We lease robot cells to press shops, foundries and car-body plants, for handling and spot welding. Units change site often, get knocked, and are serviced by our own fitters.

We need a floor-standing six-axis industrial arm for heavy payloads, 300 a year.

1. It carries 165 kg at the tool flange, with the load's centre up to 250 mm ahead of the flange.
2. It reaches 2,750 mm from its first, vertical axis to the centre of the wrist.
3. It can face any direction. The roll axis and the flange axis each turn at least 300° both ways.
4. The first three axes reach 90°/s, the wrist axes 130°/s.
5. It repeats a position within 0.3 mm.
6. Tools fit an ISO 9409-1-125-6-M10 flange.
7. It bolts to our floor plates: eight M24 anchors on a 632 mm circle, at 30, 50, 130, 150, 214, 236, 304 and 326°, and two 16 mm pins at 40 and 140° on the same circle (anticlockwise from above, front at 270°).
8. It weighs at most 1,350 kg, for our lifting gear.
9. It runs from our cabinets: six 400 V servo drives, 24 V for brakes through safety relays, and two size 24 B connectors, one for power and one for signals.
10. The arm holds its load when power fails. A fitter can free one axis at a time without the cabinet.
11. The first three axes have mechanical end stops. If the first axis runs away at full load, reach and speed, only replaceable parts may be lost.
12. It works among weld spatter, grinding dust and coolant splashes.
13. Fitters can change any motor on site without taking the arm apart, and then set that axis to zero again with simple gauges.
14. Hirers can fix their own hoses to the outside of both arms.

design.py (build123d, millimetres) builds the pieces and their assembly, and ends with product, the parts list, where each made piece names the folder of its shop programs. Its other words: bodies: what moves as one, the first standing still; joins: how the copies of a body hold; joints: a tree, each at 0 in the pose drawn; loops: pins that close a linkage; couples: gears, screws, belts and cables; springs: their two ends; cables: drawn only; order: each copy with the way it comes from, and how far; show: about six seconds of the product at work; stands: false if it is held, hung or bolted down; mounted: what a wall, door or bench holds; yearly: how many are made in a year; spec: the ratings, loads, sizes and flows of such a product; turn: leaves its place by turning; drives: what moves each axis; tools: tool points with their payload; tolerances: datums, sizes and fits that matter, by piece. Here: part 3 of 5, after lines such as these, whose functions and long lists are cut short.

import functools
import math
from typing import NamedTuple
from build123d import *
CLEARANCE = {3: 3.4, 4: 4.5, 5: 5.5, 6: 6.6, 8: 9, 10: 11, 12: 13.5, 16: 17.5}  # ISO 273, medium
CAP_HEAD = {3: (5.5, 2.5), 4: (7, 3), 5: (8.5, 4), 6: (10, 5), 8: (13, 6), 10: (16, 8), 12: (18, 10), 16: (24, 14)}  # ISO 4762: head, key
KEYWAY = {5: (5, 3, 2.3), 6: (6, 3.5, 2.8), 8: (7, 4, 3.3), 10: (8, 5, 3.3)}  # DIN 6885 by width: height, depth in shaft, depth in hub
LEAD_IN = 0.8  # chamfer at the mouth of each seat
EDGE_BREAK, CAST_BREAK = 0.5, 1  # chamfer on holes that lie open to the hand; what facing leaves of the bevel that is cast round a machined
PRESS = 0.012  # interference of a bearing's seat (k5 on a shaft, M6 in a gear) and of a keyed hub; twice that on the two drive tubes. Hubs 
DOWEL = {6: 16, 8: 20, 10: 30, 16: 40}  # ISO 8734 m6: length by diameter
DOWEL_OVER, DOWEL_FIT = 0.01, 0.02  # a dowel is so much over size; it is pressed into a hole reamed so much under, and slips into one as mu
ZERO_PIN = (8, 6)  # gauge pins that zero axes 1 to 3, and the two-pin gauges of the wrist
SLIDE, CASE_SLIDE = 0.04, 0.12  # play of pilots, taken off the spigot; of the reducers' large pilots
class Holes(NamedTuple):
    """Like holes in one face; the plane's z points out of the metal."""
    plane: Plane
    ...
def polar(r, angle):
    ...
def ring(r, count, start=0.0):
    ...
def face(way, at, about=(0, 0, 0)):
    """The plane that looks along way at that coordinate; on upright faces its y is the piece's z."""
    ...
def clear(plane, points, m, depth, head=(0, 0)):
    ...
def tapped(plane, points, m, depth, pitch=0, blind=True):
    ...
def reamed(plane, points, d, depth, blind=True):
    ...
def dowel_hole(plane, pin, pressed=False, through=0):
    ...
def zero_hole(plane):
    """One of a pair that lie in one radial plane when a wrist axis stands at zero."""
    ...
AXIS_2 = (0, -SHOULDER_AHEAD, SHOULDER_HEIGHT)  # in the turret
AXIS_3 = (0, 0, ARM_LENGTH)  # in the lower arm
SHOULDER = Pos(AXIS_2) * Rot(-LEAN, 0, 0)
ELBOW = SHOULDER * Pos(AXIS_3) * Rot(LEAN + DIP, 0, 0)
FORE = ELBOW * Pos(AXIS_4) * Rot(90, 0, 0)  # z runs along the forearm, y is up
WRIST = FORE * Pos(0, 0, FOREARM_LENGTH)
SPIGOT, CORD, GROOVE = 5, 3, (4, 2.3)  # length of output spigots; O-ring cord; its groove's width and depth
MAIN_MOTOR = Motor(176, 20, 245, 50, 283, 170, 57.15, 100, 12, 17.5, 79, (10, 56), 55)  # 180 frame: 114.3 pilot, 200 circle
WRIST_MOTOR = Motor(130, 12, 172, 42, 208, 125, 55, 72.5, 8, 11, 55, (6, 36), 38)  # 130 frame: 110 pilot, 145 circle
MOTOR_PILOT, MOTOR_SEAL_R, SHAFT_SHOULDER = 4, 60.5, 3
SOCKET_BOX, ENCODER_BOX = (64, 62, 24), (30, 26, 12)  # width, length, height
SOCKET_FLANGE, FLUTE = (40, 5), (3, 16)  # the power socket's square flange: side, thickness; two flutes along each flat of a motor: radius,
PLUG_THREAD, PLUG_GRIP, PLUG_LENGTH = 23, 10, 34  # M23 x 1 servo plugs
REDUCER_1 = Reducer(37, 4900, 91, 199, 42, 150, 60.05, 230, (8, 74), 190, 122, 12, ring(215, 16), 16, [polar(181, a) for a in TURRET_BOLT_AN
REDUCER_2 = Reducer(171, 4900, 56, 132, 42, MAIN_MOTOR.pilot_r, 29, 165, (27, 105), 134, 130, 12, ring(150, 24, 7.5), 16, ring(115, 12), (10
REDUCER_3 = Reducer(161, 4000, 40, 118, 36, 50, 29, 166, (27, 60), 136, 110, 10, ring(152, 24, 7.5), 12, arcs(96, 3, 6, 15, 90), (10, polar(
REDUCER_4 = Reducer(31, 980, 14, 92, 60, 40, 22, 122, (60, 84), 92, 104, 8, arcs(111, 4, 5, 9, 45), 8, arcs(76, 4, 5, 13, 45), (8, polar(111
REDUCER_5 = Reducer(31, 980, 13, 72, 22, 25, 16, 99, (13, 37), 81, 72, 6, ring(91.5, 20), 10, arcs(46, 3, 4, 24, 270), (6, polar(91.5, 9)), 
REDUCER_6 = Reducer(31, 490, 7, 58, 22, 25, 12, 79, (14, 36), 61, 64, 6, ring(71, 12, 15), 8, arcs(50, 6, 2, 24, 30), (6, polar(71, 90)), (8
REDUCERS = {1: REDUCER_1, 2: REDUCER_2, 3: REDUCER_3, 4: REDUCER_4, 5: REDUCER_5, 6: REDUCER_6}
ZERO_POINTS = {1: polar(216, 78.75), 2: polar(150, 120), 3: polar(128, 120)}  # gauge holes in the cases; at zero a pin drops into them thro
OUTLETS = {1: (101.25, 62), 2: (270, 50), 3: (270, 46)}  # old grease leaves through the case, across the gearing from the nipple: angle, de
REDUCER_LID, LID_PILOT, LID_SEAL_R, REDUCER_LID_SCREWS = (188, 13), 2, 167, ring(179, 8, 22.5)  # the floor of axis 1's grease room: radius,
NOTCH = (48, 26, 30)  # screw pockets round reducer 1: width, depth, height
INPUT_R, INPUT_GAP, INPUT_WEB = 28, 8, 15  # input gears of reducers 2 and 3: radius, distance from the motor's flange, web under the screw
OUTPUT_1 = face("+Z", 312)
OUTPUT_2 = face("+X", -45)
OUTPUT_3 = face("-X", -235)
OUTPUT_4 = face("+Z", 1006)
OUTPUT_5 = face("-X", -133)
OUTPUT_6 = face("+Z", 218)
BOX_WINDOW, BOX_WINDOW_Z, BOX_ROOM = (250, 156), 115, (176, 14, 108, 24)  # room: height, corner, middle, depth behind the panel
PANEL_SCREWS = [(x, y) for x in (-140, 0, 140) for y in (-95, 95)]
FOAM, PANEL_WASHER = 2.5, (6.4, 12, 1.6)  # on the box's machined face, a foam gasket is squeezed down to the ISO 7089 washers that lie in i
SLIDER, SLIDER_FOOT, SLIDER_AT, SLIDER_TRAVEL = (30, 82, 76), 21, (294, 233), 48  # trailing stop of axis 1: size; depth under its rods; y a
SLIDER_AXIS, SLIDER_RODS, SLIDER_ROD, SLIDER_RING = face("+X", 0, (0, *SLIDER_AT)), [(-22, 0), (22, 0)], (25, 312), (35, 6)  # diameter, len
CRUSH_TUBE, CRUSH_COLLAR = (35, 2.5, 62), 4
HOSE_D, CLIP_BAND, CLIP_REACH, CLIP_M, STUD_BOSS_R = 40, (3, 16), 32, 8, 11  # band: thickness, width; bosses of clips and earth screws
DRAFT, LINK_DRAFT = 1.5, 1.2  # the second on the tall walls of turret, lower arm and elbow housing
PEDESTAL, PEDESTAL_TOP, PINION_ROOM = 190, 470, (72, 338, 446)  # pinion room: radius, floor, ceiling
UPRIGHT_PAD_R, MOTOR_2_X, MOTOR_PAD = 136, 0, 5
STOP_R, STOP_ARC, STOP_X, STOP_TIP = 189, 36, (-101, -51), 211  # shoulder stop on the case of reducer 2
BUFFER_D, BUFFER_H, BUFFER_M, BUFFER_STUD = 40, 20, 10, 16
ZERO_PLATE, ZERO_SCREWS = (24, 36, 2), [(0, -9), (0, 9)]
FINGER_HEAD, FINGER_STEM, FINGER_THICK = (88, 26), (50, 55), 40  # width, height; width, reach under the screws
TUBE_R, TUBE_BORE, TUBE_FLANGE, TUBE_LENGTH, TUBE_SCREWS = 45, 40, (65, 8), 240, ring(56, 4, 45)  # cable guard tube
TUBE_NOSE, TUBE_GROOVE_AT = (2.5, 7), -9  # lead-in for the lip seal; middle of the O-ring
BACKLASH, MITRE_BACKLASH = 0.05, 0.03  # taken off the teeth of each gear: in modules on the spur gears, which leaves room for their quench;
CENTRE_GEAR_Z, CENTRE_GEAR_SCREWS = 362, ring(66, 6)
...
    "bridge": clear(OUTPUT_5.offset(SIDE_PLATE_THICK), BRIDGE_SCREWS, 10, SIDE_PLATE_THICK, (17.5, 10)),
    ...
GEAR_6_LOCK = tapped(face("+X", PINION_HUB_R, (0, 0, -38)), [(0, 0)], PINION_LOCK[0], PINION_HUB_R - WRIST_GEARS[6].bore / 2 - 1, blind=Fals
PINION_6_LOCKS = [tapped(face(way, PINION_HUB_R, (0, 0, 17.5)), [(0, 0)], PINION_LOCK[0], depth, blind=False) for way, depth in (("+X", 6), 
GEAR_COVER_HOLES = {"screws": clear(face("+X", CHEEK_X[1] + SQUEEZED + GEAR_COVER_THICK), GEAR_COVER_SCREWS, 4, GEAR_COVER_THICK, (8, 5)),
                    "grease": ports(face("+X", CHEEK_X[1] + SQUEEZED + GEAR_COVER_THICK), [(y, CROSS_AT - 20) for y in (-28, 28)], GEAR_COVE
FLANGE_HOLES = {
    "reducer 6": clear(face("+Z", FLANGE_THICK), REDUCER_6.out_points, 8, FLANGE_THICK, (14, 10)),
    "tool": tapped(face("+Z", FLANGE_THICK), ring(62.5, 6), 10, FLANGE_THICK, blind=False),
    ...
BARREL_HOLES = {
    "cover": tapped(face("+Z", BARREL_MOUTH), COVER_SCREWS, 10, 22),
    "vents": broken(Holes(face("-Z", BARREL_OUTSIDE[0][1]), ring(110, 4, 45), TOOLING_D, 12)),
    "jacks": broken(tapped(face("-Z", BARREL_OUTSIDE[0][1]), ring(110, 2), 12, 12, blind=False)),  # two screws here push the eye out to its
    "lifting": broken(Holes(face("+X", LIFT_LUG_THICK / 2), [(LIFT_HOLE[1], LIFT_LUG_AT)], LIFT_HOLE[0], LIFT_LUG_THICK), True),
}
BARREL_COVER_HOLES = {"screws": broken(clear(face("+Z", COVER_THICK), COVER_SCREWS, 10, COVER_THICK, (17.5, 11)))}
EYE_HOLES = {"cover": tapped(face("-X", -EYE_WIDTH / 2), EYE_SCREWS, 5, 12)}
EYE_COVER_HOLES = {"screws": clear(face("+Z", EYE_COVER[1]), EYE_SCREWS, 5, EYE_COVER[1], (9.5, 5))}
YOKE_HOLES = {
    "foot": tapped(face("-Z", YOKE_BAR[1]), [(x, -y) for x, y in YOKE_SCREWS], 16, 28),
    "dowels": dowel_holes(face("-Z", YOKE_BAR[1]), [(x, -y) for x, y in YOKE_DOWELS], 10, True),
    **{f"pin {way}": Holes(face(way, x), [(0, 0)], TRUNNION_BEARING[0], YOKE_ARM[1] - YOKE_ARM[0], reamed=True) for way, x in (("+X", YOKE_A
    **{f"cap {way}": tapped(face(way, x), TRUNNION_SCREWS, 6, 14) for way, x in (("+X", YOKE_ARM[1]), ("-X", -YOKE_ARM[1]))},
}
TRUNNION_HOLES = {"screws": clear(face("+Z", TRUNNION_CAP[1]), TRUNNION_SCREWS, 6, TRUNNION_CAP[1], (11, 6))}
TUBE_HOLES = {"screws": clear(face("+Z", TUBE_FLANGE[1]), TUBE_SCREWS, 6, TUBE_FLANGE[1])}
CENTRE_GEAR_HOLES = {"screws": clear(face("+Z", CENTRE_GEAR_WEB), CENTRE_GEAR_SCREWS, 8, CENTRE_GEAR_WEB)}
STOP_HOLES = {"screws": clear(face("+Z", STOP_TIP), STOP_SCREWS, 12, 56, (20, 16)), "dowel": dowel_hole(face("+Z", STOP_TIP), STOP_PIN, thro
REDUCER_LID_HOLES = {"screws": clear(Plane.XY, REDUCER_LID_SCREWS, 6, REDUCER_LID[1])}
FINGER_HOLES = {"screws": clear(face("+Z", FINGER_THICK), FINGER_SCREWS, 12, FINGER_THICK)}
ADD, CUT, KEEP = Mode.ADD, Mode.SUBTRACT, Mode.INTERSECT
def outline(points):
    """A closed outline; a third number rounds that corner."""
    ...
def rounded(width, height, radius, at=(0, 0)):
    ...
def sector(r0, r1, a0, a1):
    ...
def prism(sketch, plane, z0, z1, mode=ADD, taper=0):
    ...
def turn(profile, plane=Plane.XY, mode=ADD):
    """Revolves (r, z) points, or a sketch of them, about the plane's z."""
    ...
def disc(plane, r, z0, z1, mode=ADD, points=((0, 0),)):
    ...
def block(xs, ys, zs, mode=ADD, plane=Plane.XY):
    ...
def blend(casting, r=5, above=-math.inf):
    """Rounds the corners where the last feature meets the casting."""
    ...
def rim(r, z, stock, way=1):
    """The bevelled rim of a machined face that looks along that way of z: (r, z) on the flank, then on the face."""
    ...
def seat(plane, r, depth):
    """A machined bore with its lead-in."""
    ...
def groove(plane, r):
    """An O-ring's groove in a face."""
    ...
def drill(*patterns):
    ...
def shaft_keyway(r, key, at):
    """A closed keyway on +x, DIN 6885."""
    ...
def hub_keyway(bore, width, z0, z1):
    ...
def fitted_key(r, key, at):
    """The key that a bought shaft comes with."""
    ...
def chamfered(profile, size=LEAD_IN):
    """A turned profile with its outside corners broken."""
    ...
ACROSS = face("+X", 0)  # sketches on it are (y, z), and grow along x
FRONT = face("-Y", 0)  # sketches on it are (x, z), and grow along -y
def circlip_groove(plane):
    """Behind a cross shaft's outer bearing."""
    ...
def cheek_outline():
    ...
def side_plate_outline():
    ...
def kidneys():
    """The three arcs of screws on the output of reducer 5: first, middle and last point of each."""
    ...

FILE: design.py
def kidney_outline(points):
    with BuildSketch() as kidney:
        SlotArc(Edge.make_three_point_arc(*points), KIDNEY[0])
    return kidney.sketch


def plate_recess_outline():
    return rounded(*PLATE_RECESS[:2], 8.5, (0, PLATE_RECESS_AT))


def make_side_plate():
    with BuildPart() as plate:
        prism(side_plate_outline(), OUTPUT_5, 0, SIDE_PLATE_THICK)
        chamfer(plate.faces().sort_by(Axis.X)[0].edges(), 2)
        for points in kidneys():
            prism(kidney_outline(points), OUTPUT_5, SIDE_PLATE_THICK - KIDNEY[1], SIDE_PLATE_THICK, CUT)
        prism(plate_recess_outline(), OUTPUT_5, SIDE_PLATE_THICK - PLATE_RECESS[2], SIDE_PLATE_THICK, CUT)
        seat(face("+X", OUTPUT_5.origin.X), REDUCER_5.spigot_r, SPIGOT + 1)
        drill(*SIDE_PLATE_HOLES.values())
    return plate.part


def make_gear_cover():
    with BuildPart() as cover:
        prism(cheek_outline(), face("+X", CHEEK_X[1] + SQUEEZED), 0, GEAR_COVER_THICK)
        chamfer(cover.faces().sort_by(Axis.X)[-1].edges(), 3)
        drill(*GEAR_COVER_HOLES.values())
    return cover.part


def make_reducer_lid():
    """Closes reducer 1 below, and holds the guard tube's lower seal."""
    r, thick = REDUCER_LID
    with BuildPart() as lid:
        disc(Plane.XY, r, -thick, 0)
        disc(Plane.XY, REDUCER_1.core_r, 0, LID_PILOT)
        seat(face("+Z", LID_PILOT), TUBE_SEAL[1] / 2, TUBE_SEAL[2])
        disc(Plane.XY, TUBE_R + 3, -thick, 0, CUT)
        drill(*REDUCER_LID_HOLES.values())
    return lid.part


def make_cover_gasket():
    with BuildPart() as gasket:
        prism(cheek_outline(), Plane.XY, 0, GASKET)
        disc(Plane.XY, CHEEK_POCKET_R, 0, GASKET, CUT, [(0, 0), (0, CROSS_AT)])
        disc(Plane.XY, CLEARANCE[4] / 2, 0, GASKET, CUT, GEAR_COVER_SCREWS)
    return gasket.part


# ---------------------------------------------------------------- turned pieces
CRANK_COLLAR = LOBE_PAD[1] - TRUNNION[0] - EYE_BEARING[2] / 2
TRUNNION_PIN = YOKE_ARM[1] - TRUNNION_BOSS[2] + TRUNNION_ROOM[1] - TRUNNION_PLAY
SPACER_BORE_R = 35
SPACER_ENDS = (WRIST_BACK + SPIGOT + 0.12, -MITRE_PINION.back - SHIM - PINION_BEARING[2])  # the mesh thrusts the pinion against the spacer, and is shimmed so
EYE_LIP = (EYE_WIDTH - EYE_BEARING[2]) / 2
TURNED = {name: chamfered(profile) for name, profile in {
    "tool flange": [(0, SPIGOT + 1), (REDUCER_6.spigot_r, SPIGOT + 1), (REDUCER_6.spigot_r, 0), (FLANGE_R, 0), (FLANGE_R, FLANGE_THICK), (FLANGE_RECESS[0], FLANGE_THICK),
                    (FLANGE_RECESS[0], FLANGE_THICK - FLANGE_RECESS[1]), (0, FLANGE_THICK - FLANGE_RECESS[1])],
    "guard tube": [(TUBE_BORE, -TUBE_LENGTH), (TUBE_R - TUBE_NOSE[0], -TUBE_LENGTH), (TUBE_R - SLIDE, TUBE_NOSE[1] - TUBE_LENGTH), (TUBE_R - SLIDE, 0), (TUBE_FLANGE[0], 0), TUBE_FLANGE, (TUBE_BORE, TUBE_FLANGE[1])],
    "bearing spacer": [(SPACER_BORE_R, SPACER_ENDS[0]), *[(PINION_BEARING[1] / 2 - 0.1, z) for z in SPACER_ENDS], (SPACER_BORE_R, SPACER_ENDS[1])],
    "crush tube": [(CRUSH_TUBE[0] / 2 - CRUSH_TUBE[1], 0), (CRUSH_TUBE[0] / 2, 0), (CRUSH_TUBE[0] / 2, CRUSH_TUBE[2]), (SLIDER_ROD[0] / 2 + 0.1, CRUSH_TUBE[2]),
                   *[(r, CRUSH_TUBE[2] - CRUSH_COLLAR) for r in (SLIDER_ROD[0] / 2 + 0.1, CRUSH_TUBE[0] / 2 - CRUSH_TUBE[1])]],
    "cartridge": [(CROSS_SHOULDER_D / 2, WRIST_ROOM_END), *[(r, z) for r, zs in (((CARTRIDGE_D - SLIDE) / 2, (WRIST_ROOM_END, CARTRIDGE_FLANGE[1])), (CARTRIDGE_FLANGE[0] / 2, (CARTRIDGE_FLANGE[1], CHEEK_FLOOR)),
                                                                                (CROSS_BEARING[1] / 2, (CHEEK_FLOOR, CROSS_BEARINGS[0]))) for z in zs], (CROSS_SHOULDER_D / 2, CROSS_BEARINGS[0])],
    "cross shaft": [(0, MITRE_NOSE), *[(d / 2, z) for d, zs in ((CROSS_BEARING[0] + PRESS, (MITRE_NOSE, CROSS_BEARINGS[0] + CROSS_BEARING[2])), (CROSS_COLLAR_D, (CROSS_BEARINGS[0] + CROSS_BEARING[2], CROSS_BEARINGS[1])),
                                                                 (CROSS_BEARING[0] + PRESS, (CROSS_BEARINGS[1], CROSS_SHAFT_END))) for z in zs], (0, CROSS_SHAFT_END)],
    "crank pin": [(CLEARANCE[12] / 2, -PIN_SHANK[1]), ((PIN_SHANK[0] + PIN_PRESS) / 2, -PIN_SHANK[1]), ((PIN_SHANK[0] + PIN_PRESS) / 2, CRANK_COLLAR), ((EYE_BEARING[0] - SLIDE) / 2, CRANK_COLLAR),
                  ((EYE_BEARING[0] - SLIDE) / 2, CRANK_COLLAR + EYE_BEARING[2] - 0.5), (CLEARANCE[12] / 2, CRANK_COLLAR + EYE_BEARING[2] - 0.5)],
    "pin washer": [(CLEARANCE[12] / 2, 0), (PIN_WASHER[0], 0), PIN_WASHER, (CLEARANCE[12] / 2, PIN_WASHER[1])],
    **{name: [(CLEARANCE[8] / 2, 0), (r, 0), (r, CAP_THICK), (CLEARANCE[8] / 2, CAP_THICK)] for name, r in (("main pinion cap", MAIN_CAP_R), ("wrist pinion cap", WRIST_CAP_R))},
    "eye cover": [(0, 5), (39, 5), (39, -EYE_LIP), (EYE_BEARING[1] / 2 - 0.1, -EYE_LIP), (EYE_BEARING[1] / 2 - 0.1, 0), (EYE_COVER[0], 0), EYE_COVER, (0, EYE_COVER[1])],
    "trunnion pin": [(0, -TRUNNION_PIN), ((TRUNNION_BEARING[0] - SLIDE) / 2, -TRUNNION_PIN), ((TRUNNION_BEARING[0] - SLIDE) / 2, 0), (TRUNNION_CAP[0], 0), TRUNNION_CAP, (0, TRUNNION_CAP[1])],
    "rod bush": [(ROD_D / 2, 0), ((BUSH_D + BUSH_PRESS) / 2, 0), ((BUSH_D + BUSH_PRESS) / 2, BUSH_LENGTH), (ROD_D / 2, BUSH_LENGTH)],
    "rod": [(0, -ROD_ENDS[0]), (ROD_THREAD[0] / 2, -ROD_ENDS[0]), (ROD_THREAD[0] / 2, -RELIEF[1]), (RELIEF[0] / 2, -RELIEF[1]), (RELIEF[0] / 2, 0), ((ROD_D - ROD_PLAY) / 2, 0),
            ((ROD_D - ROD_PLAY) / 2, ROD_LENGTH), (RELIEF[0] / 2, ROD_LENGTH), (RELIEF[0] / 2, ROD_LENGTH + RELIEF[1]), (ROD_THREAD[0] / 2, ROD_LENGTH + RELIEF[1]),
            (ROD_THREAD[0] / 2, ROD_LENGTH + ROD_ENDS[1]), (0, ROD_LENGTH + ROD_ENDS[1])],
}.items()}


def turned(name, holes=None):
    with BuildPart() as piece:
        turn(TURNED[name])
        drill(*(holes or {}).values())
    return piece.part


def make_tool_flange():
    return turned("tool flange", FLANGE_HOLES)


def make_guard_tube():
    low, high = (TUBE_GROOVE_AT + side * GROOVE[0] / 2 for side in (-1, 1))
    with BuildPart() as tube:
        turn(TURNED["guard tube"])
        turn([(TUBE_R - GROOVE[1], low), (TUBE_R, low), (TUBE_R, high), (TUBE_R - GROOVE[1], high)], mode=CUT)
        drill(*TUBE_HOLES.values())
    return tube.part


def make_bearing_spacer():
    return turned("bearing spacer")


def make_crush_tube():
    """Renewed after a crash."""
    return turned("crush tube")


def make_cartridge():
    """Carries the hand's cross shaft with its bearings and both gears, and draws out with them."""
    with BuildPart() as sleeve:
        turn(TURNED["cartridge"])
        circlip_groove(Plane.XY)
        drill(*CARTRIDGE_HOLES.values())
    return sleeve.part


def make_cartridge_shim():
    """Ground to the thickness that sets the last mitre pair."""
    with BuildPart() as shim:
        disc(Plane.XY, CARTRIDGE_FLANGE[0] / 2 - 0.5, 0, CARTRIDGE_SHIM)
        disc(Plane.XY, CARTRIDGE_D / 2 + 0.3, 0, CARTRIDGE_SHIM, CUT)
        disc(Plane.XY, CLEARANCE[4] / 2, 0, CARTRIDGE_SHIM, CUT, CARTRIDGE_SCREWS)
    return shim.part


def make_crank_pin():
    return turned("crank pin")


def make_pin_washer():
    return turned("pin washer")


def make_main_pinion_cap():
    return turned("main pinion cap")


def make_wrist_pinion_cap():
    return turned("wrist pinion cap")


def make_eye_cover():
    return turned("eye cover", EYE_COVER_HOLES)


def make_trunnion_pin():
    return turned("trunnion pin", TRUNNION_HOLES)


def make_rod_bush():
    return turned("rod bush")


def make_balancer_rod():
    return turned("rod")


def recess(d, z0, z1):
    """A groove round a shaft."""
    turn([(d / 2, z0), (d, z0), (d, z1), (d / 2, z1)], mode=CUT)


def make_cross_shaft():
    with BuildPart() as shaft:
        turn(TURNED["cross shaft"])
        recess(SHAFT_CLIP[0], SIDE_GEAR.face[1], SIDE_GEAR.face[1] + SHAFT_CLIP[1])
        for at in CROSS_KEYS:
            shaft_keyway(CROSS_BEARING[0] / 2, SHAFTS[6][6], at)
    return shaft.part


def shaft_seats(axis):
    """Rear and front diameter. Shaft 4 slides into the keyed input of its reducer."""
    ground = SHAFTS[axis][2]
    return ground + PRESS, ground + (-SLIDE if axis == 4 else PRESS)


def shaft_profile(axis):
    outside, bore, _, z0, z1, (rear, front), *_ = SHAFTS[axis]
    rear_r, front_r = (d / 2 for d in shaft_seats(axis))
    outer = chamfered([(0, z0), (rear_r, z0), (rear_r, z0 + rear), (outside / 2, z0 + rear), (outside / 2, z1 - front), (front_r, z1 - front), (front_r, z1), (0, z1)], SHAFT_LEAD_IN)
    return [(bore / 2, z0), *outer[1:-1], (bore / 2, z1)]


def make_wrist_shaft(axis):
    """Drawn tube or bar with a shoulder, a ground seat and a keyway at each end."""
    _, _, ground, _, end, _, key, keys = SHAFTS[axis]
    with BuildPart() as shaft:
        turn(shaft_profile(axis))
        recess(*TRACKS[axis])
        if axis == 5:
            disc(Plane.XY, SHAFT_BUSH[1] / 2, SHAFT_BUSH_AT, end, CUT)
        for at in keys:
            shaft_keyway(ground / 2, key, at)
    return shaft.part


def make_shaft_bush():
    bore, outside, length = SHAFT_BUSH
    with BuildPart() as bush:
        turn(chamfered([(bore / 2, 0), ((outside + BUSH_PRESS) / 2, 0), ((outside + BUSH_PRESS) / 2, length), (bore / 2, length)], SHAFT_LEAD_IN))
    return bush.part


# ---------------------------------------------------------------- gears
def flank(module, teeth, backlash, steps=4):
    """Radius and half tooth angle along an involute of 20 degrees, from the root outward."""
    r = module * teeth / 2
    base, tip, root = r * math.cos(math.radians(20)), r + module, r - 1.25 * module
    involute = lambda q: math.tan(a := math.acos(min(base / q, 1))) - a
    start = max(base, root)
    return [(q, math.degrees((math.pi * module / 2 - backlash) / (2 * r) + involute(r) - involute(q)))
            for q in (start + (tip - start) * (k / steps) ** 1.5 for k in range(steps + 1))], root


def tooth_gap(module, teeth, backlash):
    """One gap, centred on +x, open past the tips."""
    points, root = flank(module, teeth, backlash)
    side = [polar(q, 180 / teeth - half) for q, half in points]
    foot = [polar(root, 180 / teeth - points[0][1])] if root < points[0][0] else []
    other = lambda ps: [(x, -y) for x, y in ps]
    past = (side[-1][0] + module / 2, side[-1][1])
    with BuildSketch() as gap:
        with BuildLine():
            Spline(side)
            Spline(other(side))
            Polyline(side[0], *foot, *other(foot), *other(side[:1]))
            Polyline(side[-1], past, *other([past, side[-1]]))
        make_face()
    return gap.sketch


def make_spur(gear, *holes):
    (z0, z1), (rear, front) = gear.face, sorted(z for r, z in gear.blank if r == gear.bore / 2)
    gap = extrude(Plane.XY.offset(z0) * tooth_gap(gear.module, gear.teeth, BACKLASH * gear.module), z1 - z0, dir=(0, 0, 1))
    with BuildPart() as spur:
        turn(chamfered([(r - gear.tight / 2 * (r == gear.bore / 2), z) for r, z in gear.blank], 0.5))
        with PolarLocations(0, gear.teeth, 180 / gear.teeth):
            add(gap, mode=CUT)
        if gear.key:
            hub_keyway(gear.bore, gear.key, rear, front)
        if gear.slip:
            disc(Plane.XY, (gear.bore + SLIP) / 2, rear, rear + gear.slip, CUT)
        drill(*holes)
    return spur.part


def make_centre_gear():
    return make_spur(CENTRE_GEAR, *CENTRE_GEAR_HOLES.values())


@functools.cache
def make_mitre_gear(gear):
    """Bought in lapped pairs. The teeth are straight, so their thrust always presses a gear on its shoulder."""
    r, lean = gear.module * gear.teeth / 2, math.sqrt(0.5)
    toe = 1 - gear.face * lean / r
    on_back = lambda out, share=1: (share * (r + out * gear.module * lean), share * (r - out * gear.module * lean))
    back_cone = Plane((0, 0, 2 * r), (lean, 0, -lean), (lean, 0, lean))
    gap = (back_cone * tooth_gap(gear.module, gear.teeth / lean, MITRE_BACKLASH)).face()
    cutter = Solid.make_loft([scale(gap, share, about=(0, 0, 0)).face().outer_wire() for share in (toe - 0.1, 1.05)], ruled=True)
    inside, bore_r = on_back(-1.6, toe), (gear.bore - gear.tight) / 2
    with BuildPart() as mitre:
        turn([on_back(1, toe), on_back(1), on_back(-2), (gear.hub_r, on_back(-2)[1]), (gear.hub_r, gear.back), (bore_r + SHAFT_LEAD_IN, gear.back), (bore_r, gear.back - SHAFT_LEAD_IN),
              (bore_r, inside[1] + 2), (inside[0] - 2, inside[1] + 2), inside])
        with PolarLocations(0, gear.teeth, 180 / gear.teeth):
            add(cutter, mode=CUT)
        hub_keyway(gear.bore, gear.key, 0, gear.back)
    return mitre.part


# ---------------------------------------------------------------- balancer
def barrel_casting(stock=0):
    boss_r, inner, outer = TRUNNION_BOSS
    with BuildPart() as barrel:
        turn([*BARREL_OUTSIDE, *rim(BARREL_R, BARREL_MOUTH, stock), (0, BARREL_MOUTH + stock)])
        prism(outline([(y, LIFT_LUG_AT + z, *f) for z, y, *f in LIFT_LUG]), ACROSS, -LIFT_LUG_THICK / 2, LIFT_LUG_THICK / 2)
        blend(barrel)
        turn([(r - stock * (r == COVER_SPIGOT_R), z, *f) for r, z, *f in BARREL_INSIDE], mode=CUT)
        for way in ("+X", "-X"):
            turn([(0, inner + 3), (boss_r, inner + 3), (boss_r + 4, BARREL_R - 12), (boss_r, outer - 6), *rim(boss_r, outer, stock), (0, outer + stock)], face(way, 0))
            blend(barrel)
    return barrel.part


def make_barrel():
    with BuildPart() as barrel:
        add(barrel_casting())
        seat(face("+Z", BARREL_MOUTH), COVER_SPIGOT_R, 10)
        for way, side in (("+X", 1), ("-X", -1)):
            seat(face(way, side * TRUNNION_BOSS[2]), TRUNNION_SEAT_R, TRUNNION_SEAT)
            disc(face(way, side * TRUNNION_BOSS[2]), TRUNNION_ROOM[0], -TRUNNION_ROOM[1], -TRUNNION_SEAT, CUT)
        drill(*BARREL_HOLES.values())
    return barrel.part

def make_barrel_cover():
    with BuildPart() as cover:
        turn(chamfered(BARREL_COVER))
        drill(*BARREL_COVER_HOLES.values())
    return cover.part


def spring_seat_profile():
    steps = [(r, z) for (r, z), (inner, _) in zip(SEAT_STEPS, SEAT_STEPS[1:] + [SEAT_HUB]) for r in (r, inner)]
    return [(ROD_THREAD[0] / 2 + 2, SEAT_BACK), (SEAT_STEPS[0][0], SEAT_BACK), *steps, SEAT_HUB, (ROD_THREAD[0] / 2, SEAT_HUB[1]), (ROD_THREAD[0] / 2, SEAT_HUB[1] - SEAT_THREAD), (ROD_THREAD[0] / 2 + 2, SEAT_HUB[1] - SEAT_THREAD)]


def make_spring_seat():
    with BuildPart() as plate:
        turn(chamfered(spring_seat_profile()))
    return plate.part


def rod_eye_casting(stock=0):
    length, half = EYE_TAIL
    with BuildPart() as eye:
        with BuildSketch(ACROSS):
            Circle(EYE_R)
            add(outline([(-EYE_R + 2, -14), (EYE_R - 2, -14), (half, -length + 30, 60), (half, -length - 5), (-half, -length - 5), (-half, -length + 30, 60)]))
        extrude(amount=EYE_WIDTH / 2 + stock, both=True, taper=DRAFT)
        split(bisect_by=Plane.XY.offset(-length - stock))
        disc(ACROSS, EYE_SEAL[1] / 2 - stock, -EYE_WIDTH, EYE_WIDTH, CUT)
    return eye.part


def eye_thread():
    return tapped(face("-Z", -EYE_TAIL[0]), [(0, 0)], ROD_THREAD[0], ROD_ENDS[1] + 3, ROD_THREAD[1])


def make_rod_eye():
    with BuildPart() as eye:
        add(rod_eye_casting())
        seat(face("-X", -EYE_WIDTH / 2), EYE_BEARING[1] / 2, EYE_WIDTH - EYE_LIP)
        seat(face("+X", EYE_WIDTH / 2), EYE_SEAL[1] / 2, EYE_SEAL[2])
        drill(*EYE_HOLES.values(), eye_thread())
    return eye.part


def yoke_casting(stock=0):
    (inner, outer), (top, bottom), (small, large) = YOKE_ARM, YOKE_BAR, YOKE_CORNER
    with BuildPart() as yoke:
        front = outline([(-outer + 2, 60), (-outer + 2, bottom + 3, large), (outer - 2, bottom + 3, large), (outer - 2, 60), (inner, 60), (inner, top, small), (-inner, top, small), (-inner, 60)])
        extrude(FRONT * front, 80, both=True, taper=DRAFT)
        prism(outline(YOKE_SIDE), ACROSS, -250, 250, KEEP)
        prism(outline(YOKE_PAD), Plane.XY, bottom - stock, bottom + 8)
        for way in ("+X", "-X"):
            turn([(0, inner + 5), (TRUNNION_CAP[0] + 2, inner + 5), *rim(TRUNNION_CAP[0] + 2, outer, stock), (0, outer + stock)], face(way, 0))
    return yoke.part


def make_yoke():
    with BuildPart() as yoke:
        add(yoke_casting())
        drill(*YOKE_HOLES.values())
    return yoke.part


def make_spring(index):
    wire, outside, *_ = SPRINGS[index]
    with BuildPart() as spring:
        turn([(r, z) for r, zs in ((outside / 2, (0, spring_length(index))), (outside / 2 - wire, (spring_length(index), 0))) for z in zs])
    return spring.part


CRANK_AT = (SHOULDER * Pos(TRUNNION[0], *CRANK)).position
BALANCER = Plane(TRUNNION, (1, 0, 0), CRANK_AT - Vector(TRUNNION)).location  # z runs from the trunnions to the pin
ROD_OUT = (CRANK_AT - Vector(TRUNNION)).length
SEAT_AT = ROD_OUT - EYE_TAIL[0] - ROD_LENGTH - SEAT_HUB[1]


def spring_length(index):
    return BARREL_MOUTH - SPIGOT - SEAT_AT - SEAT_STEPS[index][1]


# ---------------------------------------------------------------- stops and panel
def shoulder_stop_outline():
    half, foot = STOP_ARC / 2, REDUCER_2.case_r
    corner = polar(STOP_TIP, 90 - half)
    with BuildSketch() as stop:
        with BuildLine():
            arc = CenterArc((0, 0), foot, 90 - half, STOP_ARC)
            Polyline(arc @ 0, corner, (32, STOP_TIP), (-32, STOP_TIP), (-corner[0], corner[1]), arc @ 1)
        make_face()
    return stop.sketch


def make_shoulder_stop():
    with BuildPart() as stop:
        prism(shoulder_stop_outline(), ACROSS, *STOP_X)
        drill(*STOP_HOLES.values())
    return stop.part


def finger_outline():
    (head, height), (stem, reach) = FINGER_HEAD, FINGER_STEM
    half = [(stem / 2, -reach, 2), (stem / 2, -height / 2, 10.5), (head / 2, -height / 2, 2), (head / 2, height / 2, 2)]
    return outline(half + [(-x, y, r) for x, y, r in half[::-1]])


def make_turret_stop():
    with BuildPart() as finger:
        prism(finger_outline(), Plane.XY, 0, FINGER_THICK)
        drill(*FINGER_HOLES.values())
    return finger.part


TRAILING_STOP_HOLES = {"rods": Holes(face("+X", SLIDER[0] / 2), SLIDER_RODS, SLIDER_ROD[0] + 0.3, SLIDER[0])}


def trailing_stop_outline():
    return rounded(SLIDER[1], SLIDER[2], 3, (0, SLIDER[2] / 2 - SLIDER_FOOT))


def make_trailing_stop():
    """The turret's stop pushes it along its rods, so that axis 1 turns past 180 degrees both ways."""
    with BuildPart() as slider:
        prism(trailing_stop_outline(), ACROSS, -SLIDER[0] / 2, SLIDER[0] / 2)
        drill(*TRAILING_STOP_HOLES.values())
    return slider.part


def zero_plate_outline():
    width, height, _ = ZERO_PLATE
    return outline([(-width / 2, -height / 2, 2), (width / 2, -height / 2, 2), (width / 2, height / 2, 2), (-width / 2, height / 2, 2), (-width / 2, 2), (-width / 2 + 3, 0), (-width / 2, -2)])


def make_zero_plate():
    with BuildPart() as plate:
        prism(zero_plate_outline(), Plane.XY, 0, ZERO_PLATE[2])
        disc(Plane.XY, CLEARANCE[6] / 2, 0, ZERO_PLATE[2], CUT, ZERO_SCREWS)
    return plate.part


def panel_outline():
    with BuildSketch() as panel:
        RectangleRounded(*PANEL_SIZE, 8)
        with Locations(*PANEL_SCREWS):
            Circle(CLEARANCE[6] / 2, mode=CUT)
        with Locations(*[(x, 0) for x in HOUSING_AT]):
            RectangleRounded(*HOUSING_CUT, 2, mode=CUT)
        with Locations((BOARD_AT, 0)):
            RectangleRounded(*LID_WINDOW, 6, mode=CUT)
    return panel.sketch


def make_panel():
    with BuildPart() as panel:
        prism(panel_outline(), Plane.XY, 0, PANEL_THICK)
        chamfer(panel.faces().sort_by(Axis.Z)[-1].outer_wire().edges(), EDGE_BREAK)
        drill(*PANEL_HOLES.values())
    return panel.part


PANEL_HOLES = {
    "housings": tapped(face("+Z", PANEL_THICK), [(at + x, y) for at in HOUSING_AT for x, y in HOUSING_SCREWS], 4, PANEL_THICK, blind=False),
    "board": tapped(face("+Z", PANEL_THICK), [(BOARD_AT + x, y) for x, y in BOARD_SCREWS], 3, PANEL_THICK, blind=False),
    "lid": tapped(face("+Z", PANEL_THICK), [(BOARD_AT + x, y) for x, y in LID_SCREWS], 4, PANEL_THICK, blind=False),
}


def make_board_lid():
    with BuildPart() as lid:
        prism(rounded(*LID_SIZE, 8), Plane.XY, 0, LID_THICK)
        disc(Plane.XY, CLEARANCE[4] / 2, 0, LID_THICK, CUT, LID_SCREWS)
    return lid.part


def make_lid_gasket():
    with BuildPart() as gasket:
        prism(rounded(*LID_SIZE, 8), Plane.XY, 0, GASKET)
        prism(rounded(*LID_WINDOW, 6), Plane.XY, 0, GASKET, CUT)
        disc(Plane.XY, CLEARANCE[4] / 2, 0, GASKET, CUT, LID_SCREWS)
    return gasket.part


def make_panel_gasket():
    with BuildPart() as gasket:
        prism(rounded(*PANEL_SIZE, 8), Plane.XY, 0, FOAM)
        prism(rounded(*BOX_WINDOW, 14), Plane.XY, 0, FOAM, CUT)
        disc(Plane.XY, PANEL_WASHER[1] / 2, 0, FOAM, CUT, PANEL_SCREWS)
    return gasket.part


def make_board():
    with BuildPart() as board:
        prism(rounded(*BOARD_SIZE, BOARD_CORNER), Plane.XY, 0, BOARD_THICK)
        disc(Plane.XY, BOARD_HOLE / 2, 0, BOARD_THICK, CUT, BOARD_SCREWS)
        disc(face("+Z", 0, (*CELL_AT, 0)), CELL_PEG_D / 2, 0, BOARD_THICK, CUT, CELL_PEGS)
    return board.part


# ---------------------------------------------------------------- bought pieces
RUN, REAR_LID = 0.05, 2  # running gap inside bought units; lid of reducer 2


def case_holes(unit):
    top, bottom = unit.flange
    return clear(face("+Z", -top - NOTCH[2] * (unit is REDUCER_1)), unit.case_points, unit.case_m, bottom - top)


def output_holes(unit):
    return tapped(Plane.XY, unit.out_points, unit.out_m, 2 * unit.out_m)


def carrier_side(unit, gap):
    """The output's outline down the unit, with the collar of its main bearings."""
    core, mid = unit.core_r, (unit.out_depth + unit.length) / 2
    return [(unit.out_r + gap, -unit.out_depth - gap), (core + gap, -unit.out_depth - gap), (core + gap, -mid + gap), (core + 4 + gap, -mid + gap),
            (core + 4 + gap, -mid - 8 - gap), (core + gap, -mid - 8 - gap), (core + gap, -unit.length)]


def case_rim(unit, angle, depth=0):
    """The face on a case's rim at that angle; its x runs along the axis."""
    return Plane((*polar(unit.case_r, angle), -depth), (0, 0, 1), (*polar(1, angle), 0))


def case_extras(axis):
    unit = REDUCERS[axis]
    holes = [dowel_hole(face("-Z", -unit.flange[1]), (unit.case_pin[0], (unit.case_pin[1][0], -unit.case_pin[1][1])), pressed=axis == 4)]
    if axis in OUTLETS:
        outlet = case_rim(unit, *OUTLETS[axis])
        holes += [reamed(face("+Z", -unit.flange[0]), [ZERO_POINTS[axis]], ZERO_PIN[0], 10), tapped(outlet, [(0, 0)], 10, 11, 1, False), Holes(outlet, [(0, 0)], 8, unit.case_r - unit.core_r + 1)]
    if axis == 1:
        holes.append(tapped(face("-Z", -unit.length), REDUCER_LID_SCREWS, 6, 14))
    if axis == 2:
        on_case = lambda point: (point[0] - OUTPUT_2.origin.X, point[1])
        holes += [tapped(case_rim(unit, 90), [on_case(p) for p in STOP_SCREWS], 12, 28, blind=False), dowel_hole(case_rim(unit, 90), (STOP_PIN[0], on_case(STOP_PIN[1])), pressed=True)]
    if axis == 6:
        holes.append(zero_hole(case_rim(unit, 270, sum(unit.flange) / 2)))
    return holes


def make_reducer_case(axis):
    unit = REDUCERS[axis]
    top, bottom = unit.flange
    mouth = [(unit.out_r + RUN, -top)] if top < unit.out_depth else []
    with BuildPart() as case:
        side = carrier_side(unit, RUN)
        turn(mouth + side + [(unit.pilot_r - CASE_SLIDE / 2 - LEAD_IN, -unit.length), (unit.pilot_r - CASE_SLIDE / 2, -unit.length + LEAD_IN), (unit.pilot_r - CASE_SLIDE / 2, -bottom), (unit.case_r - 1.5, -bottom),
                             (unit.case_r, -bottom + 1.5), (unit.case_r, -top - 1.5), (unit.case_r - 1.5, -top)] + ([] if mouth else [(unit.out_r + RUN, -top)]))
        groove(face("-Z", -bottom), unit.pilot_r + 3.5)
        if unit is REDUCER_1:
            notch = extrude(rounded(2 * NOTCH[1], NOTCH[0], 10), NOTCH[2], mode=Mode.PRIVATE)
            with Locations((0, 0, -top - NOTCH[2])), PolarLocations(unit.case_r, len(unit.case_points)):
                add(notch, mode=CUT)
            groove(face("-Z", -unit.length), LID_SEAL_R)
        if unit is REDUCER_2:  # its case turns: a lid with grease holes closes the back
            r, z = unit.pilot_r - 10, -unit.length
            turn([(0, z - RUN), (r - 4, z - RUN), (r - 4, z), (r, z), (r, z - REAR_LID), (0, z - REAR_LID)])
            disc(Plane.XY, 12, -unit.length - REAR_LID, -unit.length, CUT, ring(70, 4))
        if unit is REDUCER_4:
            disc(Plane.XY, 5, -bottom, -top, CUT, ROOT_TOOLING)
        drill(case_holes(unit))
        for holes in case_extras(axis):
            drill(holes)
    return case.part


def make_reducer_output(unit):
    with BuildPart() as carrier:
        spigot = unit.spigot_r - (CASE_SLIDE if unit is REDUCER_1 else SLIDE) / 2
        closed = unit in (REDUCER_3, REDUCER_5, REDUCER_6)
        inside = [(unit.bore_r, -unit.length), (unit.bore_r, -12), (0, -12), (0, SPIGOT)] if closed else [(unit.bore_r, -unit.length), (unit.bore_r, SPIGOT)]
        turn([(spigot - LEAD_IN, SPIGOT), (spigot, SPIGOT - LEAD_IN), (spigot, 0), (unit.out_r - 1, 0), (unit.out_r, -1)] + carrier_side(unit, 0) + inside)
        if not closed:
            groove(Plane.XY, unit.spigot_r + 6)
        if unit is REDUCER_1:
            disc(Plane.XY, SUN_COLLAR[0] + RUN, SUN_COLLAR[1] - RUN, SUN_COLLAR[2] + RUN, CUT)
            disc(Plane.XY, unit.pilot_r, -unit.length, -unit.length + 2 * LID_PILOT, CUT)
        if unit is REDUCER_4:
            disc(Plane.XY, SHAFT_5_SEAL[1] / 2, SPIGOT - SHAFT_5_SEAL[2], SPIGOT, CUT)
            disc(Plane.XY, 37, -unit.length, SUN_4_COLLAR[1], CUT)
            disc(Plane.XY, SUN_4_COLLAR[0] + RUN, SUN_4_COLLAR[1] - RUN, SUN_4_COLLAR[2] + RUN, CUT)
        drill(output_holes(unit), dowel_hole(Plane.XY, unit.out_pin))
    return carrier.part


def make_sun_1():
    with BuildPart() as sun:
        turn(SUN_1)
        drill(sun_threads())
    return sun.part


def sun_threads():
    return tapped(face("+Z", CENTRE_GEAR_Z - OUTPUT_1.origin.Z), CENTRE_GEAR_SCREWS, 8, 12, blind=False)


def make_input_gear(length):
    with BuildPart() as sleeve:
        turn(chamfered([(MAIN_MOTOR.shaft_r, 0), (INPUT_R, 0), (INPUT_R, length), (0, length), (0, MAIN_MOTOR.shaft - INPUT_GAP), (MAIN_MOTOR.shaft_r, MAIN_MOTOR.shaft - INPUT_GAP)]))
        hub_keyway(2 * MAIN_MOTOR.shaft_r, MAIN_MOTOR.key[0], 0, MAIN_MOTOR.shaft - INPUT_GAP)
        drill(clear(face("+Z", length), [(0, 0)], 8, length, (15, length - MAIN_MOTOR.shaft + INPUT_GAP - INPUT_WEB)))
    return sleeve.part


def make_sun_4():
    """Hollow input of reducer 4; z as along the forearm."""
    _, bore, ground, _, end, (_, front), (width, _), _ = SHAFTS[4]
    collar_r, back, nose = SUN_4_COLLAR[0], *[OUTPUT_4.origin.Z + z for z in SUN_4_COLLAR[1:]]
    mouth, floor = end - front + FLOAT, end + FLOAT  # the shaft's shoulder and its end both float
    with BuildPart() as sun:
        turn(chamfered([(ground / 2, mouth), (36, mouth), (36, back), (collar_r, back), (collar_r, nose), (bore / 2, nose), (bore / 2, floor), (ground / 2, floor)]))
        hub_keyway(ground, width, mouth, end)
    return sun.part


def make_input_shaft(axis, apex):
    """Keyed input of reducers 5 and 6; z runs back from the mitre gear's apex, which lies so far from the output face."""
    unit, (mitre, length, key) = REDUCERS[axis], INPUT_ENDS[axis]
    start = mitre.back - length
    with BuildPart() as shaft:
        turn(chamfered([(0, start), ((mitre.bore + PRESS) / 2, start), ((mitre.bore + PRESS) / 2, mitre.back + SHIM), (unit.bore_r - RUN, mitre.back + SHIM), (unit.bore_r - RUN, apex - 12 - RUN), (0, apex - 12 - RUN)], 0.4))
        shaft_keyway(mitre.bore / 2, key, mitre.back - length / 2)
    return shaft.part


def rotor_profile(motor, gap):
    """Shaft, magnet core, brake disc and encoder disc."""
    r, core = motor.shaft_r + SHAFT_SHOULDER + gap, -0.68 * motor.body
    return [(r, -motor.flange - 18 + gap), (motor.rotor_r + 16 * gap, -motor.flange - 18 + gap), (motor.rotor_r + 16 * gap, core - gap), (r, core - gap), (r, core - 30 + gap), (motor.rotor_r + gap, core - 30 + gap),
            (motor.rotor_r + gap, core - 36 - gap), (r / 2, core - 36 - gap), (r / 2, -motor.body - 12 + gap), (motor.cap_r / 2 + gap, -motor.body - 12 + gap), (motor.cap_r / 2 + gap, -motor.body - 15 - gap), (0, -motor.body - 15 - gap)]


def sockets(motor):
    """The faces that the power plug and the encoder plug seat on."""
    return (face("+Y", motor.side / 2 + SOCKET_BOX[2], (0, 0, -motor.socket_at)), face("+Y", motor.cap_r + ENCODER_BOX[2], (0, 0, -(motor.body + motor.length) / 2)))


def motor_holes(motor):
    return clear(face("-Z", -motor.flange), ring(motor.bolt_r, 4, 45), motor.bolt_m, motor.flange)


@functools.cache
def make_motor(motor):
    half, notch = motor.side / 2, motor.bolt_r * math.sqrt(0.5) - CAP_HEAD[motor.bolt_m][0] / 2 - 2
    quarter = [(half, -notch + 8), (half, notch - 8), (half - 5, notch), (notch + 9, notch), (notch, notch + 9), (notch, half - 5)]
    quarter[3:5] = [(notch, notch, 9)]
    section = [(*tuple(Vector(x, y).rotate(Axis.Z, 90 * k))[:2], *f) for k in range(4) for x, y, *f in quarter]
    with BuildPart() as case:
        prism(rounded(motor.side, motor.side, 10), Plane.XY, -motor.flange, 0)
        prism(outline(section), Plane.XY, -motor.body, -motor.flange)
        flutes = [point for a in (-half, half) for b in (FLUTE[1] - notch, notch - FLUTE[1]) for point in ((a, b), (b, a))]
        disc(Plane.XY, FLUTE[0], -motor.body, -motor.flange, CUT, flutes)
        turn([(0, -motor.length), (motor.cap_r, -motor.length, 8), (motor.cap_r, -motor.body - 10), (motor.cap_r + 12, -motor.body - 8), (motor.cap_r + 12, -motor.body), (0, -motor.body)])
        disc(Plane.XY, motor.pilot_r - SLIDE / 2, 0, MOTOR_PILOT)
        prism(rounded(SOCKET_FLANGE[0], SOCKET_FLANGE[0], 3), sockets(motor)[0], -SOCKET_FLANGE[1], 0)
        for plane, (width, length, height), flange in zip(sockets(motor), (SOCKET_BOX, ENCODER_BOX), (SOCKET_FLANGE[1], 0)):
            prism(rounded(width, length, 5), plane, -height - 8, -flange, taper=3)
            disc(plane, PLUG_THREAD / 2, 0, PLUG_GRIP)
        turn([(0, MOTOR_PILOT), (motor.shaft_r + SHAFT_SHOULDER + RUN, MOTOR_PILOT)] + rotor_profile(motor, RUN), mode=CUT)
        groove(Plane.XY, MOTOR_SEAL_R)
        drill(motor_holes(motor))
    return case.part


def centre_hole(motor):
    return tapped(face("+Z", motor.shaft), [(0, 0)], 8, 19, blind=False)


def key_place(motor):
    return motor.shaft - motor.key[1] / 2 - 3


@functools.cache
def make_rotor(motor):
    with BuildPart() as rotor:
        turn([(0, motor.shaft), (motor.shaft_r - LEAD_IN, motor.shaft), (motor.shaft_r, motor.shaft - LEAD_IN), (motor.shaft_r, INPUT_GAP), (motor.shaft_r + SHAFT_SHOULDER, INPUT_GAP)] + rotor_profile(motor, 0))
        fitted_key(motor.shaft_r, motor.key, key_place(motor))
        drill(centre_hole(motor))
    return rotor.part


def make_plug():
    with BuildPart() as plug:
        turn([(PLUG_THREAD / 2, 0), (14, 0), (14, 18), (11, 22), (11, PLUG_LENGTH - 2), (9, PLUG_LENGTH), (0, PLUG_LENGTH), (0, PLUG_GRIP), (PLUG_THREAD / 2, PLUG_GRIP)])
    return plug.part


@functools.cache
def make_bearing_ring(size, outer):
    """One ring of a sealed bearing; the outer one carries the rolling elements."""
    bore, outside, width = size
    step = (outside - bore) * 0.16
    with BuildPart() as race:
        if outer:
            turn([(bore / 2 + step + RUN, 0.3), (outside / 2 - step, 0.3), (outside / 2 - step, 0), (outside / 2, 0), (outside / 2, width), (outside / 2 - step, width), (outside / 2 - step, width - 0.3), (bore / 2 + step + RUN, width - 0.3)])
        else:
            turn([(bore / 2, 0), (bore / 2 + step, 0), (bore / 2 + step, width), (bore / 2, width)])
    return race.part


@functools.cache
def make_plain_bearing_ring(outer):
    """ISO 12240-1, series E."""
    (bore, outside, width), (ball, band) = TRUNNION_BEARING, TRUNNION_RING
    r, half, back = (ball / 2 + RUN, band / 2, outside / 2) if outer else (ball / 2, width / 2, bore / 2)
    edge = math.sqrt(r**2 - half**2)
    with BuildPart() as race:
        with BuildSketch(Plane.XZ):
            with BuildLine():
                arc = ThreePointArc((edge, width / 2 - half), (r, width / 2), (edge, width / 2 + half))
                Polyline(arc @ 0, (back, width / 2 - half), (back, width / 2 + half), arc @ 1)
            make_face()
        revolve(axis=Axis.Z)
    return race.part


@functools.cache
def make_dowel(d):
    """ISO 8734; the lead points to -z, the other end is struck."""
    lead, r = d / 5, (d + DOWEL_OVER) / 2
    with BuildPart() as pin:
        turn([(0, 0), (r - lead * math.tan(math.radians(15)), 0), (r, lead), (r, DOWEL[d], 0.08 * d), (0, DOWEL[d])])
    return pin.part


def make_diamond_pin(d):
    """Its shank is a dowel's. Its head bears on two narrow lands, across x: it clocks a part that a pilot or a round dowel has placed."""
    length, r, land = DOWEL[d], (d - SLIDE) / 2, d / 10
    with BuildPart() as pin:
        turn([(0, length / 2), (r, length / 2), (r, length - d / 5), (r - d / 10, length), (0, length)])
        prism(outline([(0.4 * d, 0), (land, d / 2), (-land, d / 2), (-0.4 * d, 0), (-land, -d / 2), (land, -d / 2)]), Plane.XY, 0, length, KEEP)
        add(split(make_dowel(d), Plane.XY.offset(length / 2), Keep.BOTTOM, Mode.PRIVATE))
    return pin.part


def make_shim(size):
    with BuildPart() as shim:
        disc(Plane.XY, size[1] / 2, 0, SHIM)
        disc(Plane.XY, size[0] / 2 + RUN, 0, SHIM, CUT)
    return shim.part


@functools.cache
def make_screw(m, length):
    """ISO 4762."""
    head, key = CAP_HEAD[m]
    with BuildPart() as screw:
        turn([(0, -length), (m / 2 - 0.6, -length), (m / 2, -length + 0.6), (m / 2, 0), (head / 2, 0), (head / 2, 0.9 * m), (head / 2 - 0.09 * m, m), (0, m)])
        prism(outline(ring(key / math.sqrt(3), 6)), Plane.XY, 0.45 * m, m, CUT)
    return screw.part


@functools.cache
def make_set_screw(m, length):
    """ISO 4026."""
    with BuildPart() as screw:
        turn([(0, -length), (m / 2 - 0.6, -length), (m / 2, -length + 0.6), (m / 2, 0), (0, 0)])
        prism(outline(ring(m / 2 / math.sqrt(3), 6)), Plane.XY, -0.4 * length, 0, CUT)
    return screw.part


@functools.cache
def make_key(width, length):
    """DIN 6885 A, standing on the floor of its keyway and lying along x."""
    with BuildPart() as key:
        with BuildSketch():
            SlotOverall(length, width)
        extrude(amount=KEYWAY[width][0])
        chamfer(key.faces().sort_by(Axis.Z)[0].edges() + key.faces().sort_by(Axis.Z)[-1].edges(), 0.3)
    return key.part


@functools.cache
def make_o_ring(r):
    with BuildPart() as seal:
        Torus(r, CORD / 2)
    return seal.part


def make_lip_seal(size):
    """DIN 3760 A, with its lip as it sits on the shaft; the grease lies toward +z."""
    bore, outside, w = size
    r, h = bore / 2, (outside - bore) / 2
    case = [(0.93, 0), (1, 0.1), (1, 0.9), (0.93, 1), (0.76, 1), (0.72, 0.95), (0.72, 0.28)]
    lip = [(0.3, 0.28), (0.25, 0.42), (0.3, 0.56), (0.3, 0.76), (0.36, 0.8), (0.36, 0.88), (0.3, 0.95), (0.23, 0.95), (0, 0.72), (0.205, 0.28), (0.22, 0)]
    with BuildPart() as seal:
        with BuildSketch(Plane.XZ):
            with BuildLine():
                Polyline(*[(r + a * h, b * w) for a, b in case], *[(r + a * w, b * w) for a, b in lip], close=True)
            make_face()
            with Locations((r + 0.34 * w, 0.66 * w)):
                Circle(0.07 * w)  # garter spring
        revolve(axis=Axis.Z)
    return seal.part


def make_wiper():
    """Its steel case is pressed in; the lip points to +z."""
    rod_r = (ROD_D - ROD_PLAY) / 2
    with BuildPart() as wiper:
        turn([(rod_r + 1.5, 0), (BUSH_D / 2, 0), (BUSH_D / 2, WIPER - 2), (rod_r + 2, WIPER - 2), (rod_r + 0.6, WIPER), (rod_r, WIPER), (rod_r, WIPER - 1), (rod_r + 1.5, WIPER - 4)])
    return wiper.part


@functools.cache
def make_circlip(size):
    """DIN 471 or 472, sprung into its groove; the ring thins toward its lugs."""
    groove_d, _, thick, back, lug, hole, gap = size
    r, side = groove_d / 2, 1 if size is SHAFT_CLIP else -1
    eye_r = r + side * (lug - hole)
    eye_angle = math.degrees(math.asin((gap / 2 + hole) / eye_r))
    with BuildPart() as clip:
        with BuildSketch():
            Circle(r + lug * (side > 0))
            Circle(r - lug * (side < 0), mode=CUT)
            with BuildSketch(mode=CUT):
                add(sector(*sorted((r + side * 0.1, r + side * (lug + 1))), 1.6 * eye_angle, 360 - 1.6 * eye_angle))
                with Locations((-side * 0.2 * back, 0)):
                    Circle(r + side * 0.8 * back, mode=CUT if side > 0 else KEEP)
            Rectangle(2 * r, gap, align=(Align.MIN, Align.CENTER), mode=CUT)
            with Locations(polar(eye_r, eye_angle), polar(eye_r, -eye_angle)):
                Circle(hole / 2, mode=CUT)
        extrude(amount=thick)
    return clip.part


def make_buffer():
    with BuildPart() as buffer:
        turn([(0, -BUFFER_STUD), (BUFFER_M / 2, -BUFFER_STUD), (BUFFER_M / 2, 0), (BUFFER_D / 2, 0), (BUFFER_D / 2, BUFFER_H, 4), (0, BUFFER_H)])
    return buffer.part


def make_grease_nipple():
    """DIN 71412 A, M10 x 1."""
    with BuildPart() as nipple:
        prism(outline(ring(11 / math.sqrt(3), 6, 30)), Plane.XY, 0, 3)
        turn([(0, -5.5), (4.4, -5.5), (5, -4.9), (5, 0), (3, 0), (3, 3), (2.45, 4.4), (2.45, 5.8), (3.25, 6.8), (3.25, 7.9), (1.6, 10.5), (0, 10.5)])
        disc(Plane.XY, 1.25, -5.5, 3, CUT)
    return nipple.part


def make_screw_plug():
    """DIN 908, M10 x 1."""
    with BuildPart() as plug:
        turn([(0, -8), (5, -8), (5, 0), (7, 0), (7, 3), (0, 3)])
        prism(outline(ring(5 / math.sqrt(3), 6)), Plane.XY, -2, 3, CUT)
    return plug.part


def make_taper_plug():
    """DIN 906, M10 x 1."""
    with BuildPart() as plug:
        disc(Plane.XY, 5, -8, 0)
        prism(outline(ring(5 / math.sqrt(3), 6)), Plane.XY, -4, 0, CUT)
    return plug.part


def make_stop_rod():
    with BuildPart() as rod:
        turn(chamfered([(0, 0), (SLIDER_ROD[0] / 2, 0), (SLIDER_ROD[0] / 2, SLIDER_ROD[1]), (0, SLIDER_ROD[1])], 0.5))
    return rod.part


def make_stop_ring():
    with BuildPart() as buffer:
        disc(Plane.XY, SLIDER_RING[0] / 2, 0, SLIDER_RING[1])
        disc(Plane.XY, SLIDER_ROD[0] / 2 - 0.2, 0, SLIDER_RING[1], CUT)
    return buffer.part


def make_harness_bush():
    with BuildPart() as bush:
        turn([(HOSE_D / 2, -25, 4), (TUBE_BORE + 0.3, -25, 2), (TUBE_BORE + 0.3, 0), (TUBE_BORE + 5, 0), (TUBE_BORE + 5, 6, 2), (HOSE_D / 2, 6, 4)])
    return bush.part


def make_hose_clip():
    """Its screw stands at the origin, the hose runs along y."""
    thick, width = CLIP_BAND
    loop = face("+Y", 0, (CLIP_REACH, 0, HOSE_D / 2 + thick))
    with BuildPart() as clip:
        disc(loop, HOSE_D / 2 + thick, -width / 2, width / 2)
        block((-width / 2, CLIP_REACH + 1), (-width / 2, width / 2), (0, thick))
        disc(loop, HOSE_D / 2, -width, width, CUT)
        disc(Plane.XY, CLEARANCE[CLIP_M] / 2, 0, thick, CUT)
    return clip.part


def make_earth_terminal():
    """DIN 46237; its screw stands at the origin, the lead leaves along x."""
    ring_d, hole, thick, (barrel_d, barrel), (_, start, _) = TERMINAL
    with BuildPart() as terminal:
        with BuildSketch():
            Circle(ring_d / 2)
            with Locations((start / 2 - 0.1, 0)):
                Rectangle(start - 0.2, 0.85 * barrel_d)
            Circle(hole / 2, mode=CUT)
        extrude(amount=thick)
        with BuildSketch(Plane.YZ.offset(start - 0.8)):
            with Locations((0, barrel_d / 2)):
                Circle(barrel_d / 2)
                Circle(barrel_d / 2 - thick, mode=CUT)
        extrude(amount=barrel)
    return terminal.part

def make_terminal_sleeve():
    *_, (barrel_d, _), (sleeve_d, start, length) = TERMINAL
    with BuildPart() as sleeve:
        with BuildSketch(Plane.YZ.offset(start)):
            with Locations((0, barrel_d / 2)):
                Circle(sleeve_d / 2)
                Circle(barrel_d / 2 + 0.03, mode=CUT)
        extrude(amount=length)
        fillet(sleeve.edges().filter_by(GeomType.CIRCLE).group_by(Axis.X)[-1].sort_by(SortBy.RADIUS)[-1], 0.2)
    return sleeve.part


def make_washer(size):
    bore, outside, thick = size
    with BuildPart() as washer:
        turn([(bore / 2, 0), (outside / 2, 0), (outside / 2, thick), (bore / 2, thick)])
    return washer.part


def make_connector():
    width, length, height = HOUSING
    with BuildPart() as housing:
        prism(rounded(width, length, 4), Plane.XY, 0, 4)
        prism(rounded(width - 1, length - 22, 5), Plane.XY, 4, height)
        prism(rounded(HOUSING_CUT[0] - 2, HOUSING_CUT[1] - 2, 2), Plane.XY, -HOUSING_DEPTH, 0)
        prism(rounded(width - 8, length - 29, 3), Plane.XY, height - 12, height, CUT)
        disc(Plane.XY, CLEARANCE[4] / 2, 0, 4, CUT, HOUSING_SCREWS)
    return housing.part


def make_standoff():
    with BuildPart() as post:
        prism(outline(ring(5.5 / math.sqrt(3), 6, 30)), Plane.XY, 0, STANDOFF)
        disc(Plane.XY, 1.5, -6, 0)
        disc(Plane.XY, 1.5, STANDOFF - 6, STANDOFF, CUT)
    return post.part


def make_hose_post():
    flats, length, stud = POST
    with BuildPart() as post:
        prism(outline(ring(flats / math.sqrt(3), 6, 30)), Plane.XY, 0, length)
        disc(Plane.XY, CLIP_M / 2, -stud, 0)
        disc(Plane.XY, CLIP_M / 2, length - stud, length, CUT)
    return post.part


# ---------------------------------------------------------------- places
WORLD = Location()
X, Y, Z = Vector(1, 0, 0), Vector(0, 1, 0), Vector(0, 0, 1)


def aim(origin, z, x):
    return Plane(origin, x, z).location


def mesh(mate, axis, teeth):
    """The place of the mitre gear that meshes with the one at mate; its hub points along axis."""
    mate = Plane(mate)
    lead = axis.get_signed_angle(mate.x_dir, mate.z_dir)
    return aim(mate.origin, axis, mate.z_dir.rotate(Axis((0, 0, 0), axis), 180 / teeth - lead))


def seats(frame, holes, lift=0):
    """Where the heads bear."""
    return [frame * holes.plane.location * Pos(*point, lift - holes.head[1]) for point in holes.points]


def pin_place(frame, point, z, downward=False):
    """A dowel's middle: z points to its free half, x away from the frame's axis."""
    return frame * Pos(*point, z) * Rot(0, 0, math.degrees(math.atan2(point[1], point[0]))) * Rot(180 * downward, 0, 0)


def key_seat(shaft, r, key, at):
    return shaft * face("+X", r - KEYWAY[key[0]][1], (0, 0, at)).location * Rot(0, 0, 90)


REDUCER_AT = {1: OUTPUT_1.location, 2: SHOULDER * OUTPUT_2.location, 3: ELBOW * OUTPUT_3.location, 4: FORE * OUTPUT_4.location, 5: WRIST * OUTPUT_5.location, 6: WRIST * OUTPUT_6.location}
CARRIER_AT = {**REDUCER_AT, 2: Pos(AXIS_2) * OUTPUT_2.location, 3: SHOULDER * Pos(AXIS_3) * OUTPUT_3.location}
MOTORS = {axis: MAIN_MOTOR if axis < 4 else WRIST_MOTOR for axis in REDUCERS}
MOTOR_AT = {
    1: Pos(MOTOR_1_AT) * aim((0, 0, PEDESTAL_TOP), -Z, Y),
    2: Pos(AXIS_2) * aim((MOTOR_2_X, 0, 0), -X, -Z),
    3: ELBOW * aim((MOTOR_3_X, 0, 0), -X, Z),
    **{axis: FORE * Pos(*MOTOR_POINTS[axis], MOTOR_FACE) * Rot(0, 0, -90 * (axis == 6)) for axis in MOTOR_POINTS},
}
SHAFT_AT = {axis: FORE * Rot(0, 0, angle + 180) for axis, angle in MOTOR_ANGLES.items()}
ROTOR_AT = {**MOTOR_AT, 1: MOTOR_AT[1] * Rot(0, 0, -90), **{axis: FORE * Pos(*MOTOR_POINTS[axis], MOTOR_FACE) * Rot(0, 0, angle + 180) for axis, angle in MOTOR_ANGLES.items()}}
PINION_AT = {axis: at * Pos(0, 0, INPUT_GAP) for axis, at in ROTOR_AT.items()}
PINIONS = {1: PINION_1, **WRIST_PINIONS}
INPUT_LENGTH = {2: 166, 3: 120}
CENTRE_GEAR_AT = Pos(0, 0, CENTRE_GEAR_Z) * Rot(0, 0, 180)
CAP_AT = {axis: PINION_AT[axis] * Pos(0, 0, PINIONS[axis].face[1]) for axis in (1, 4, 5)}
LOCKS_AT = [at * lock.plane.offset(gear.bore / 2 + on_key * (KEYWAY[gear.key][0] - KEYWAY[gear.key][1]) + PINION_LOCK[1] - PINION_HUB_R).location  # two bear on the keys, the third on the shaft of motor 6
            for at, lock, gear, on_key in ((PINION_AT[6], PINION_6_LOCKS[0], PINIONS[6], True), (SHAFT_AT[6], GEAR_6_LOCK, WRIST_GEARS[6], True), (PINION_AT[6], PINION_6_LOCKS[1], PINIONS[6], False))]
REDUCER_LID_AT = REDUCER_AT[1] * Pos(0, 0, -REDUCER_1.length)
OUTLET_AT = [REDUCER_AT[axis] * case_rim(REDUCERS[axis], *place).offset(-0.5).location for axis, place in OUTLETS.items()]

# wrist gearing, in the wrist's frame
MITRE_5, MITRE_6 = (aim((0, 0, 0), -Z, polar(1, MOTOR_ANGLES[axis] + 180)) for axis in (5, 6))
INPUT_5, IDLER = mesh(MITRE_5, -X, MITRE_PINION.teeth), mesh(MITRE_6, X, SMALL_MITRE.teeth)
CROSS = aim((0, 0, CROSS_AT), X, Z.rotate(Axis.X, -Z.get_signed_angle(Plane(IDLER).x_dir, X)))
INPUT_6 = mesh(CROSS, Z, SMALL_MITRE.teeth)

COVER_AT, EYE_AT, ROD_AT = (BALANCER * Pos(0, 0, z) for z in (BARREL_MOUTH, ROD_OUT, SEAT_AT + SEAT_HUB[1]))
PIN_AT = SHOULDER * face("-X", LOBE_PAD[1], (0, *CRANK)).location
PIN_WASHER_AT = PIN_AT * Pos(0, 0, CRANK_COLLAR + EYE_BEARING[2])
EYE_COVER_AT = EYE_AT * face("-X", -EYE_WIDTH / 2).location
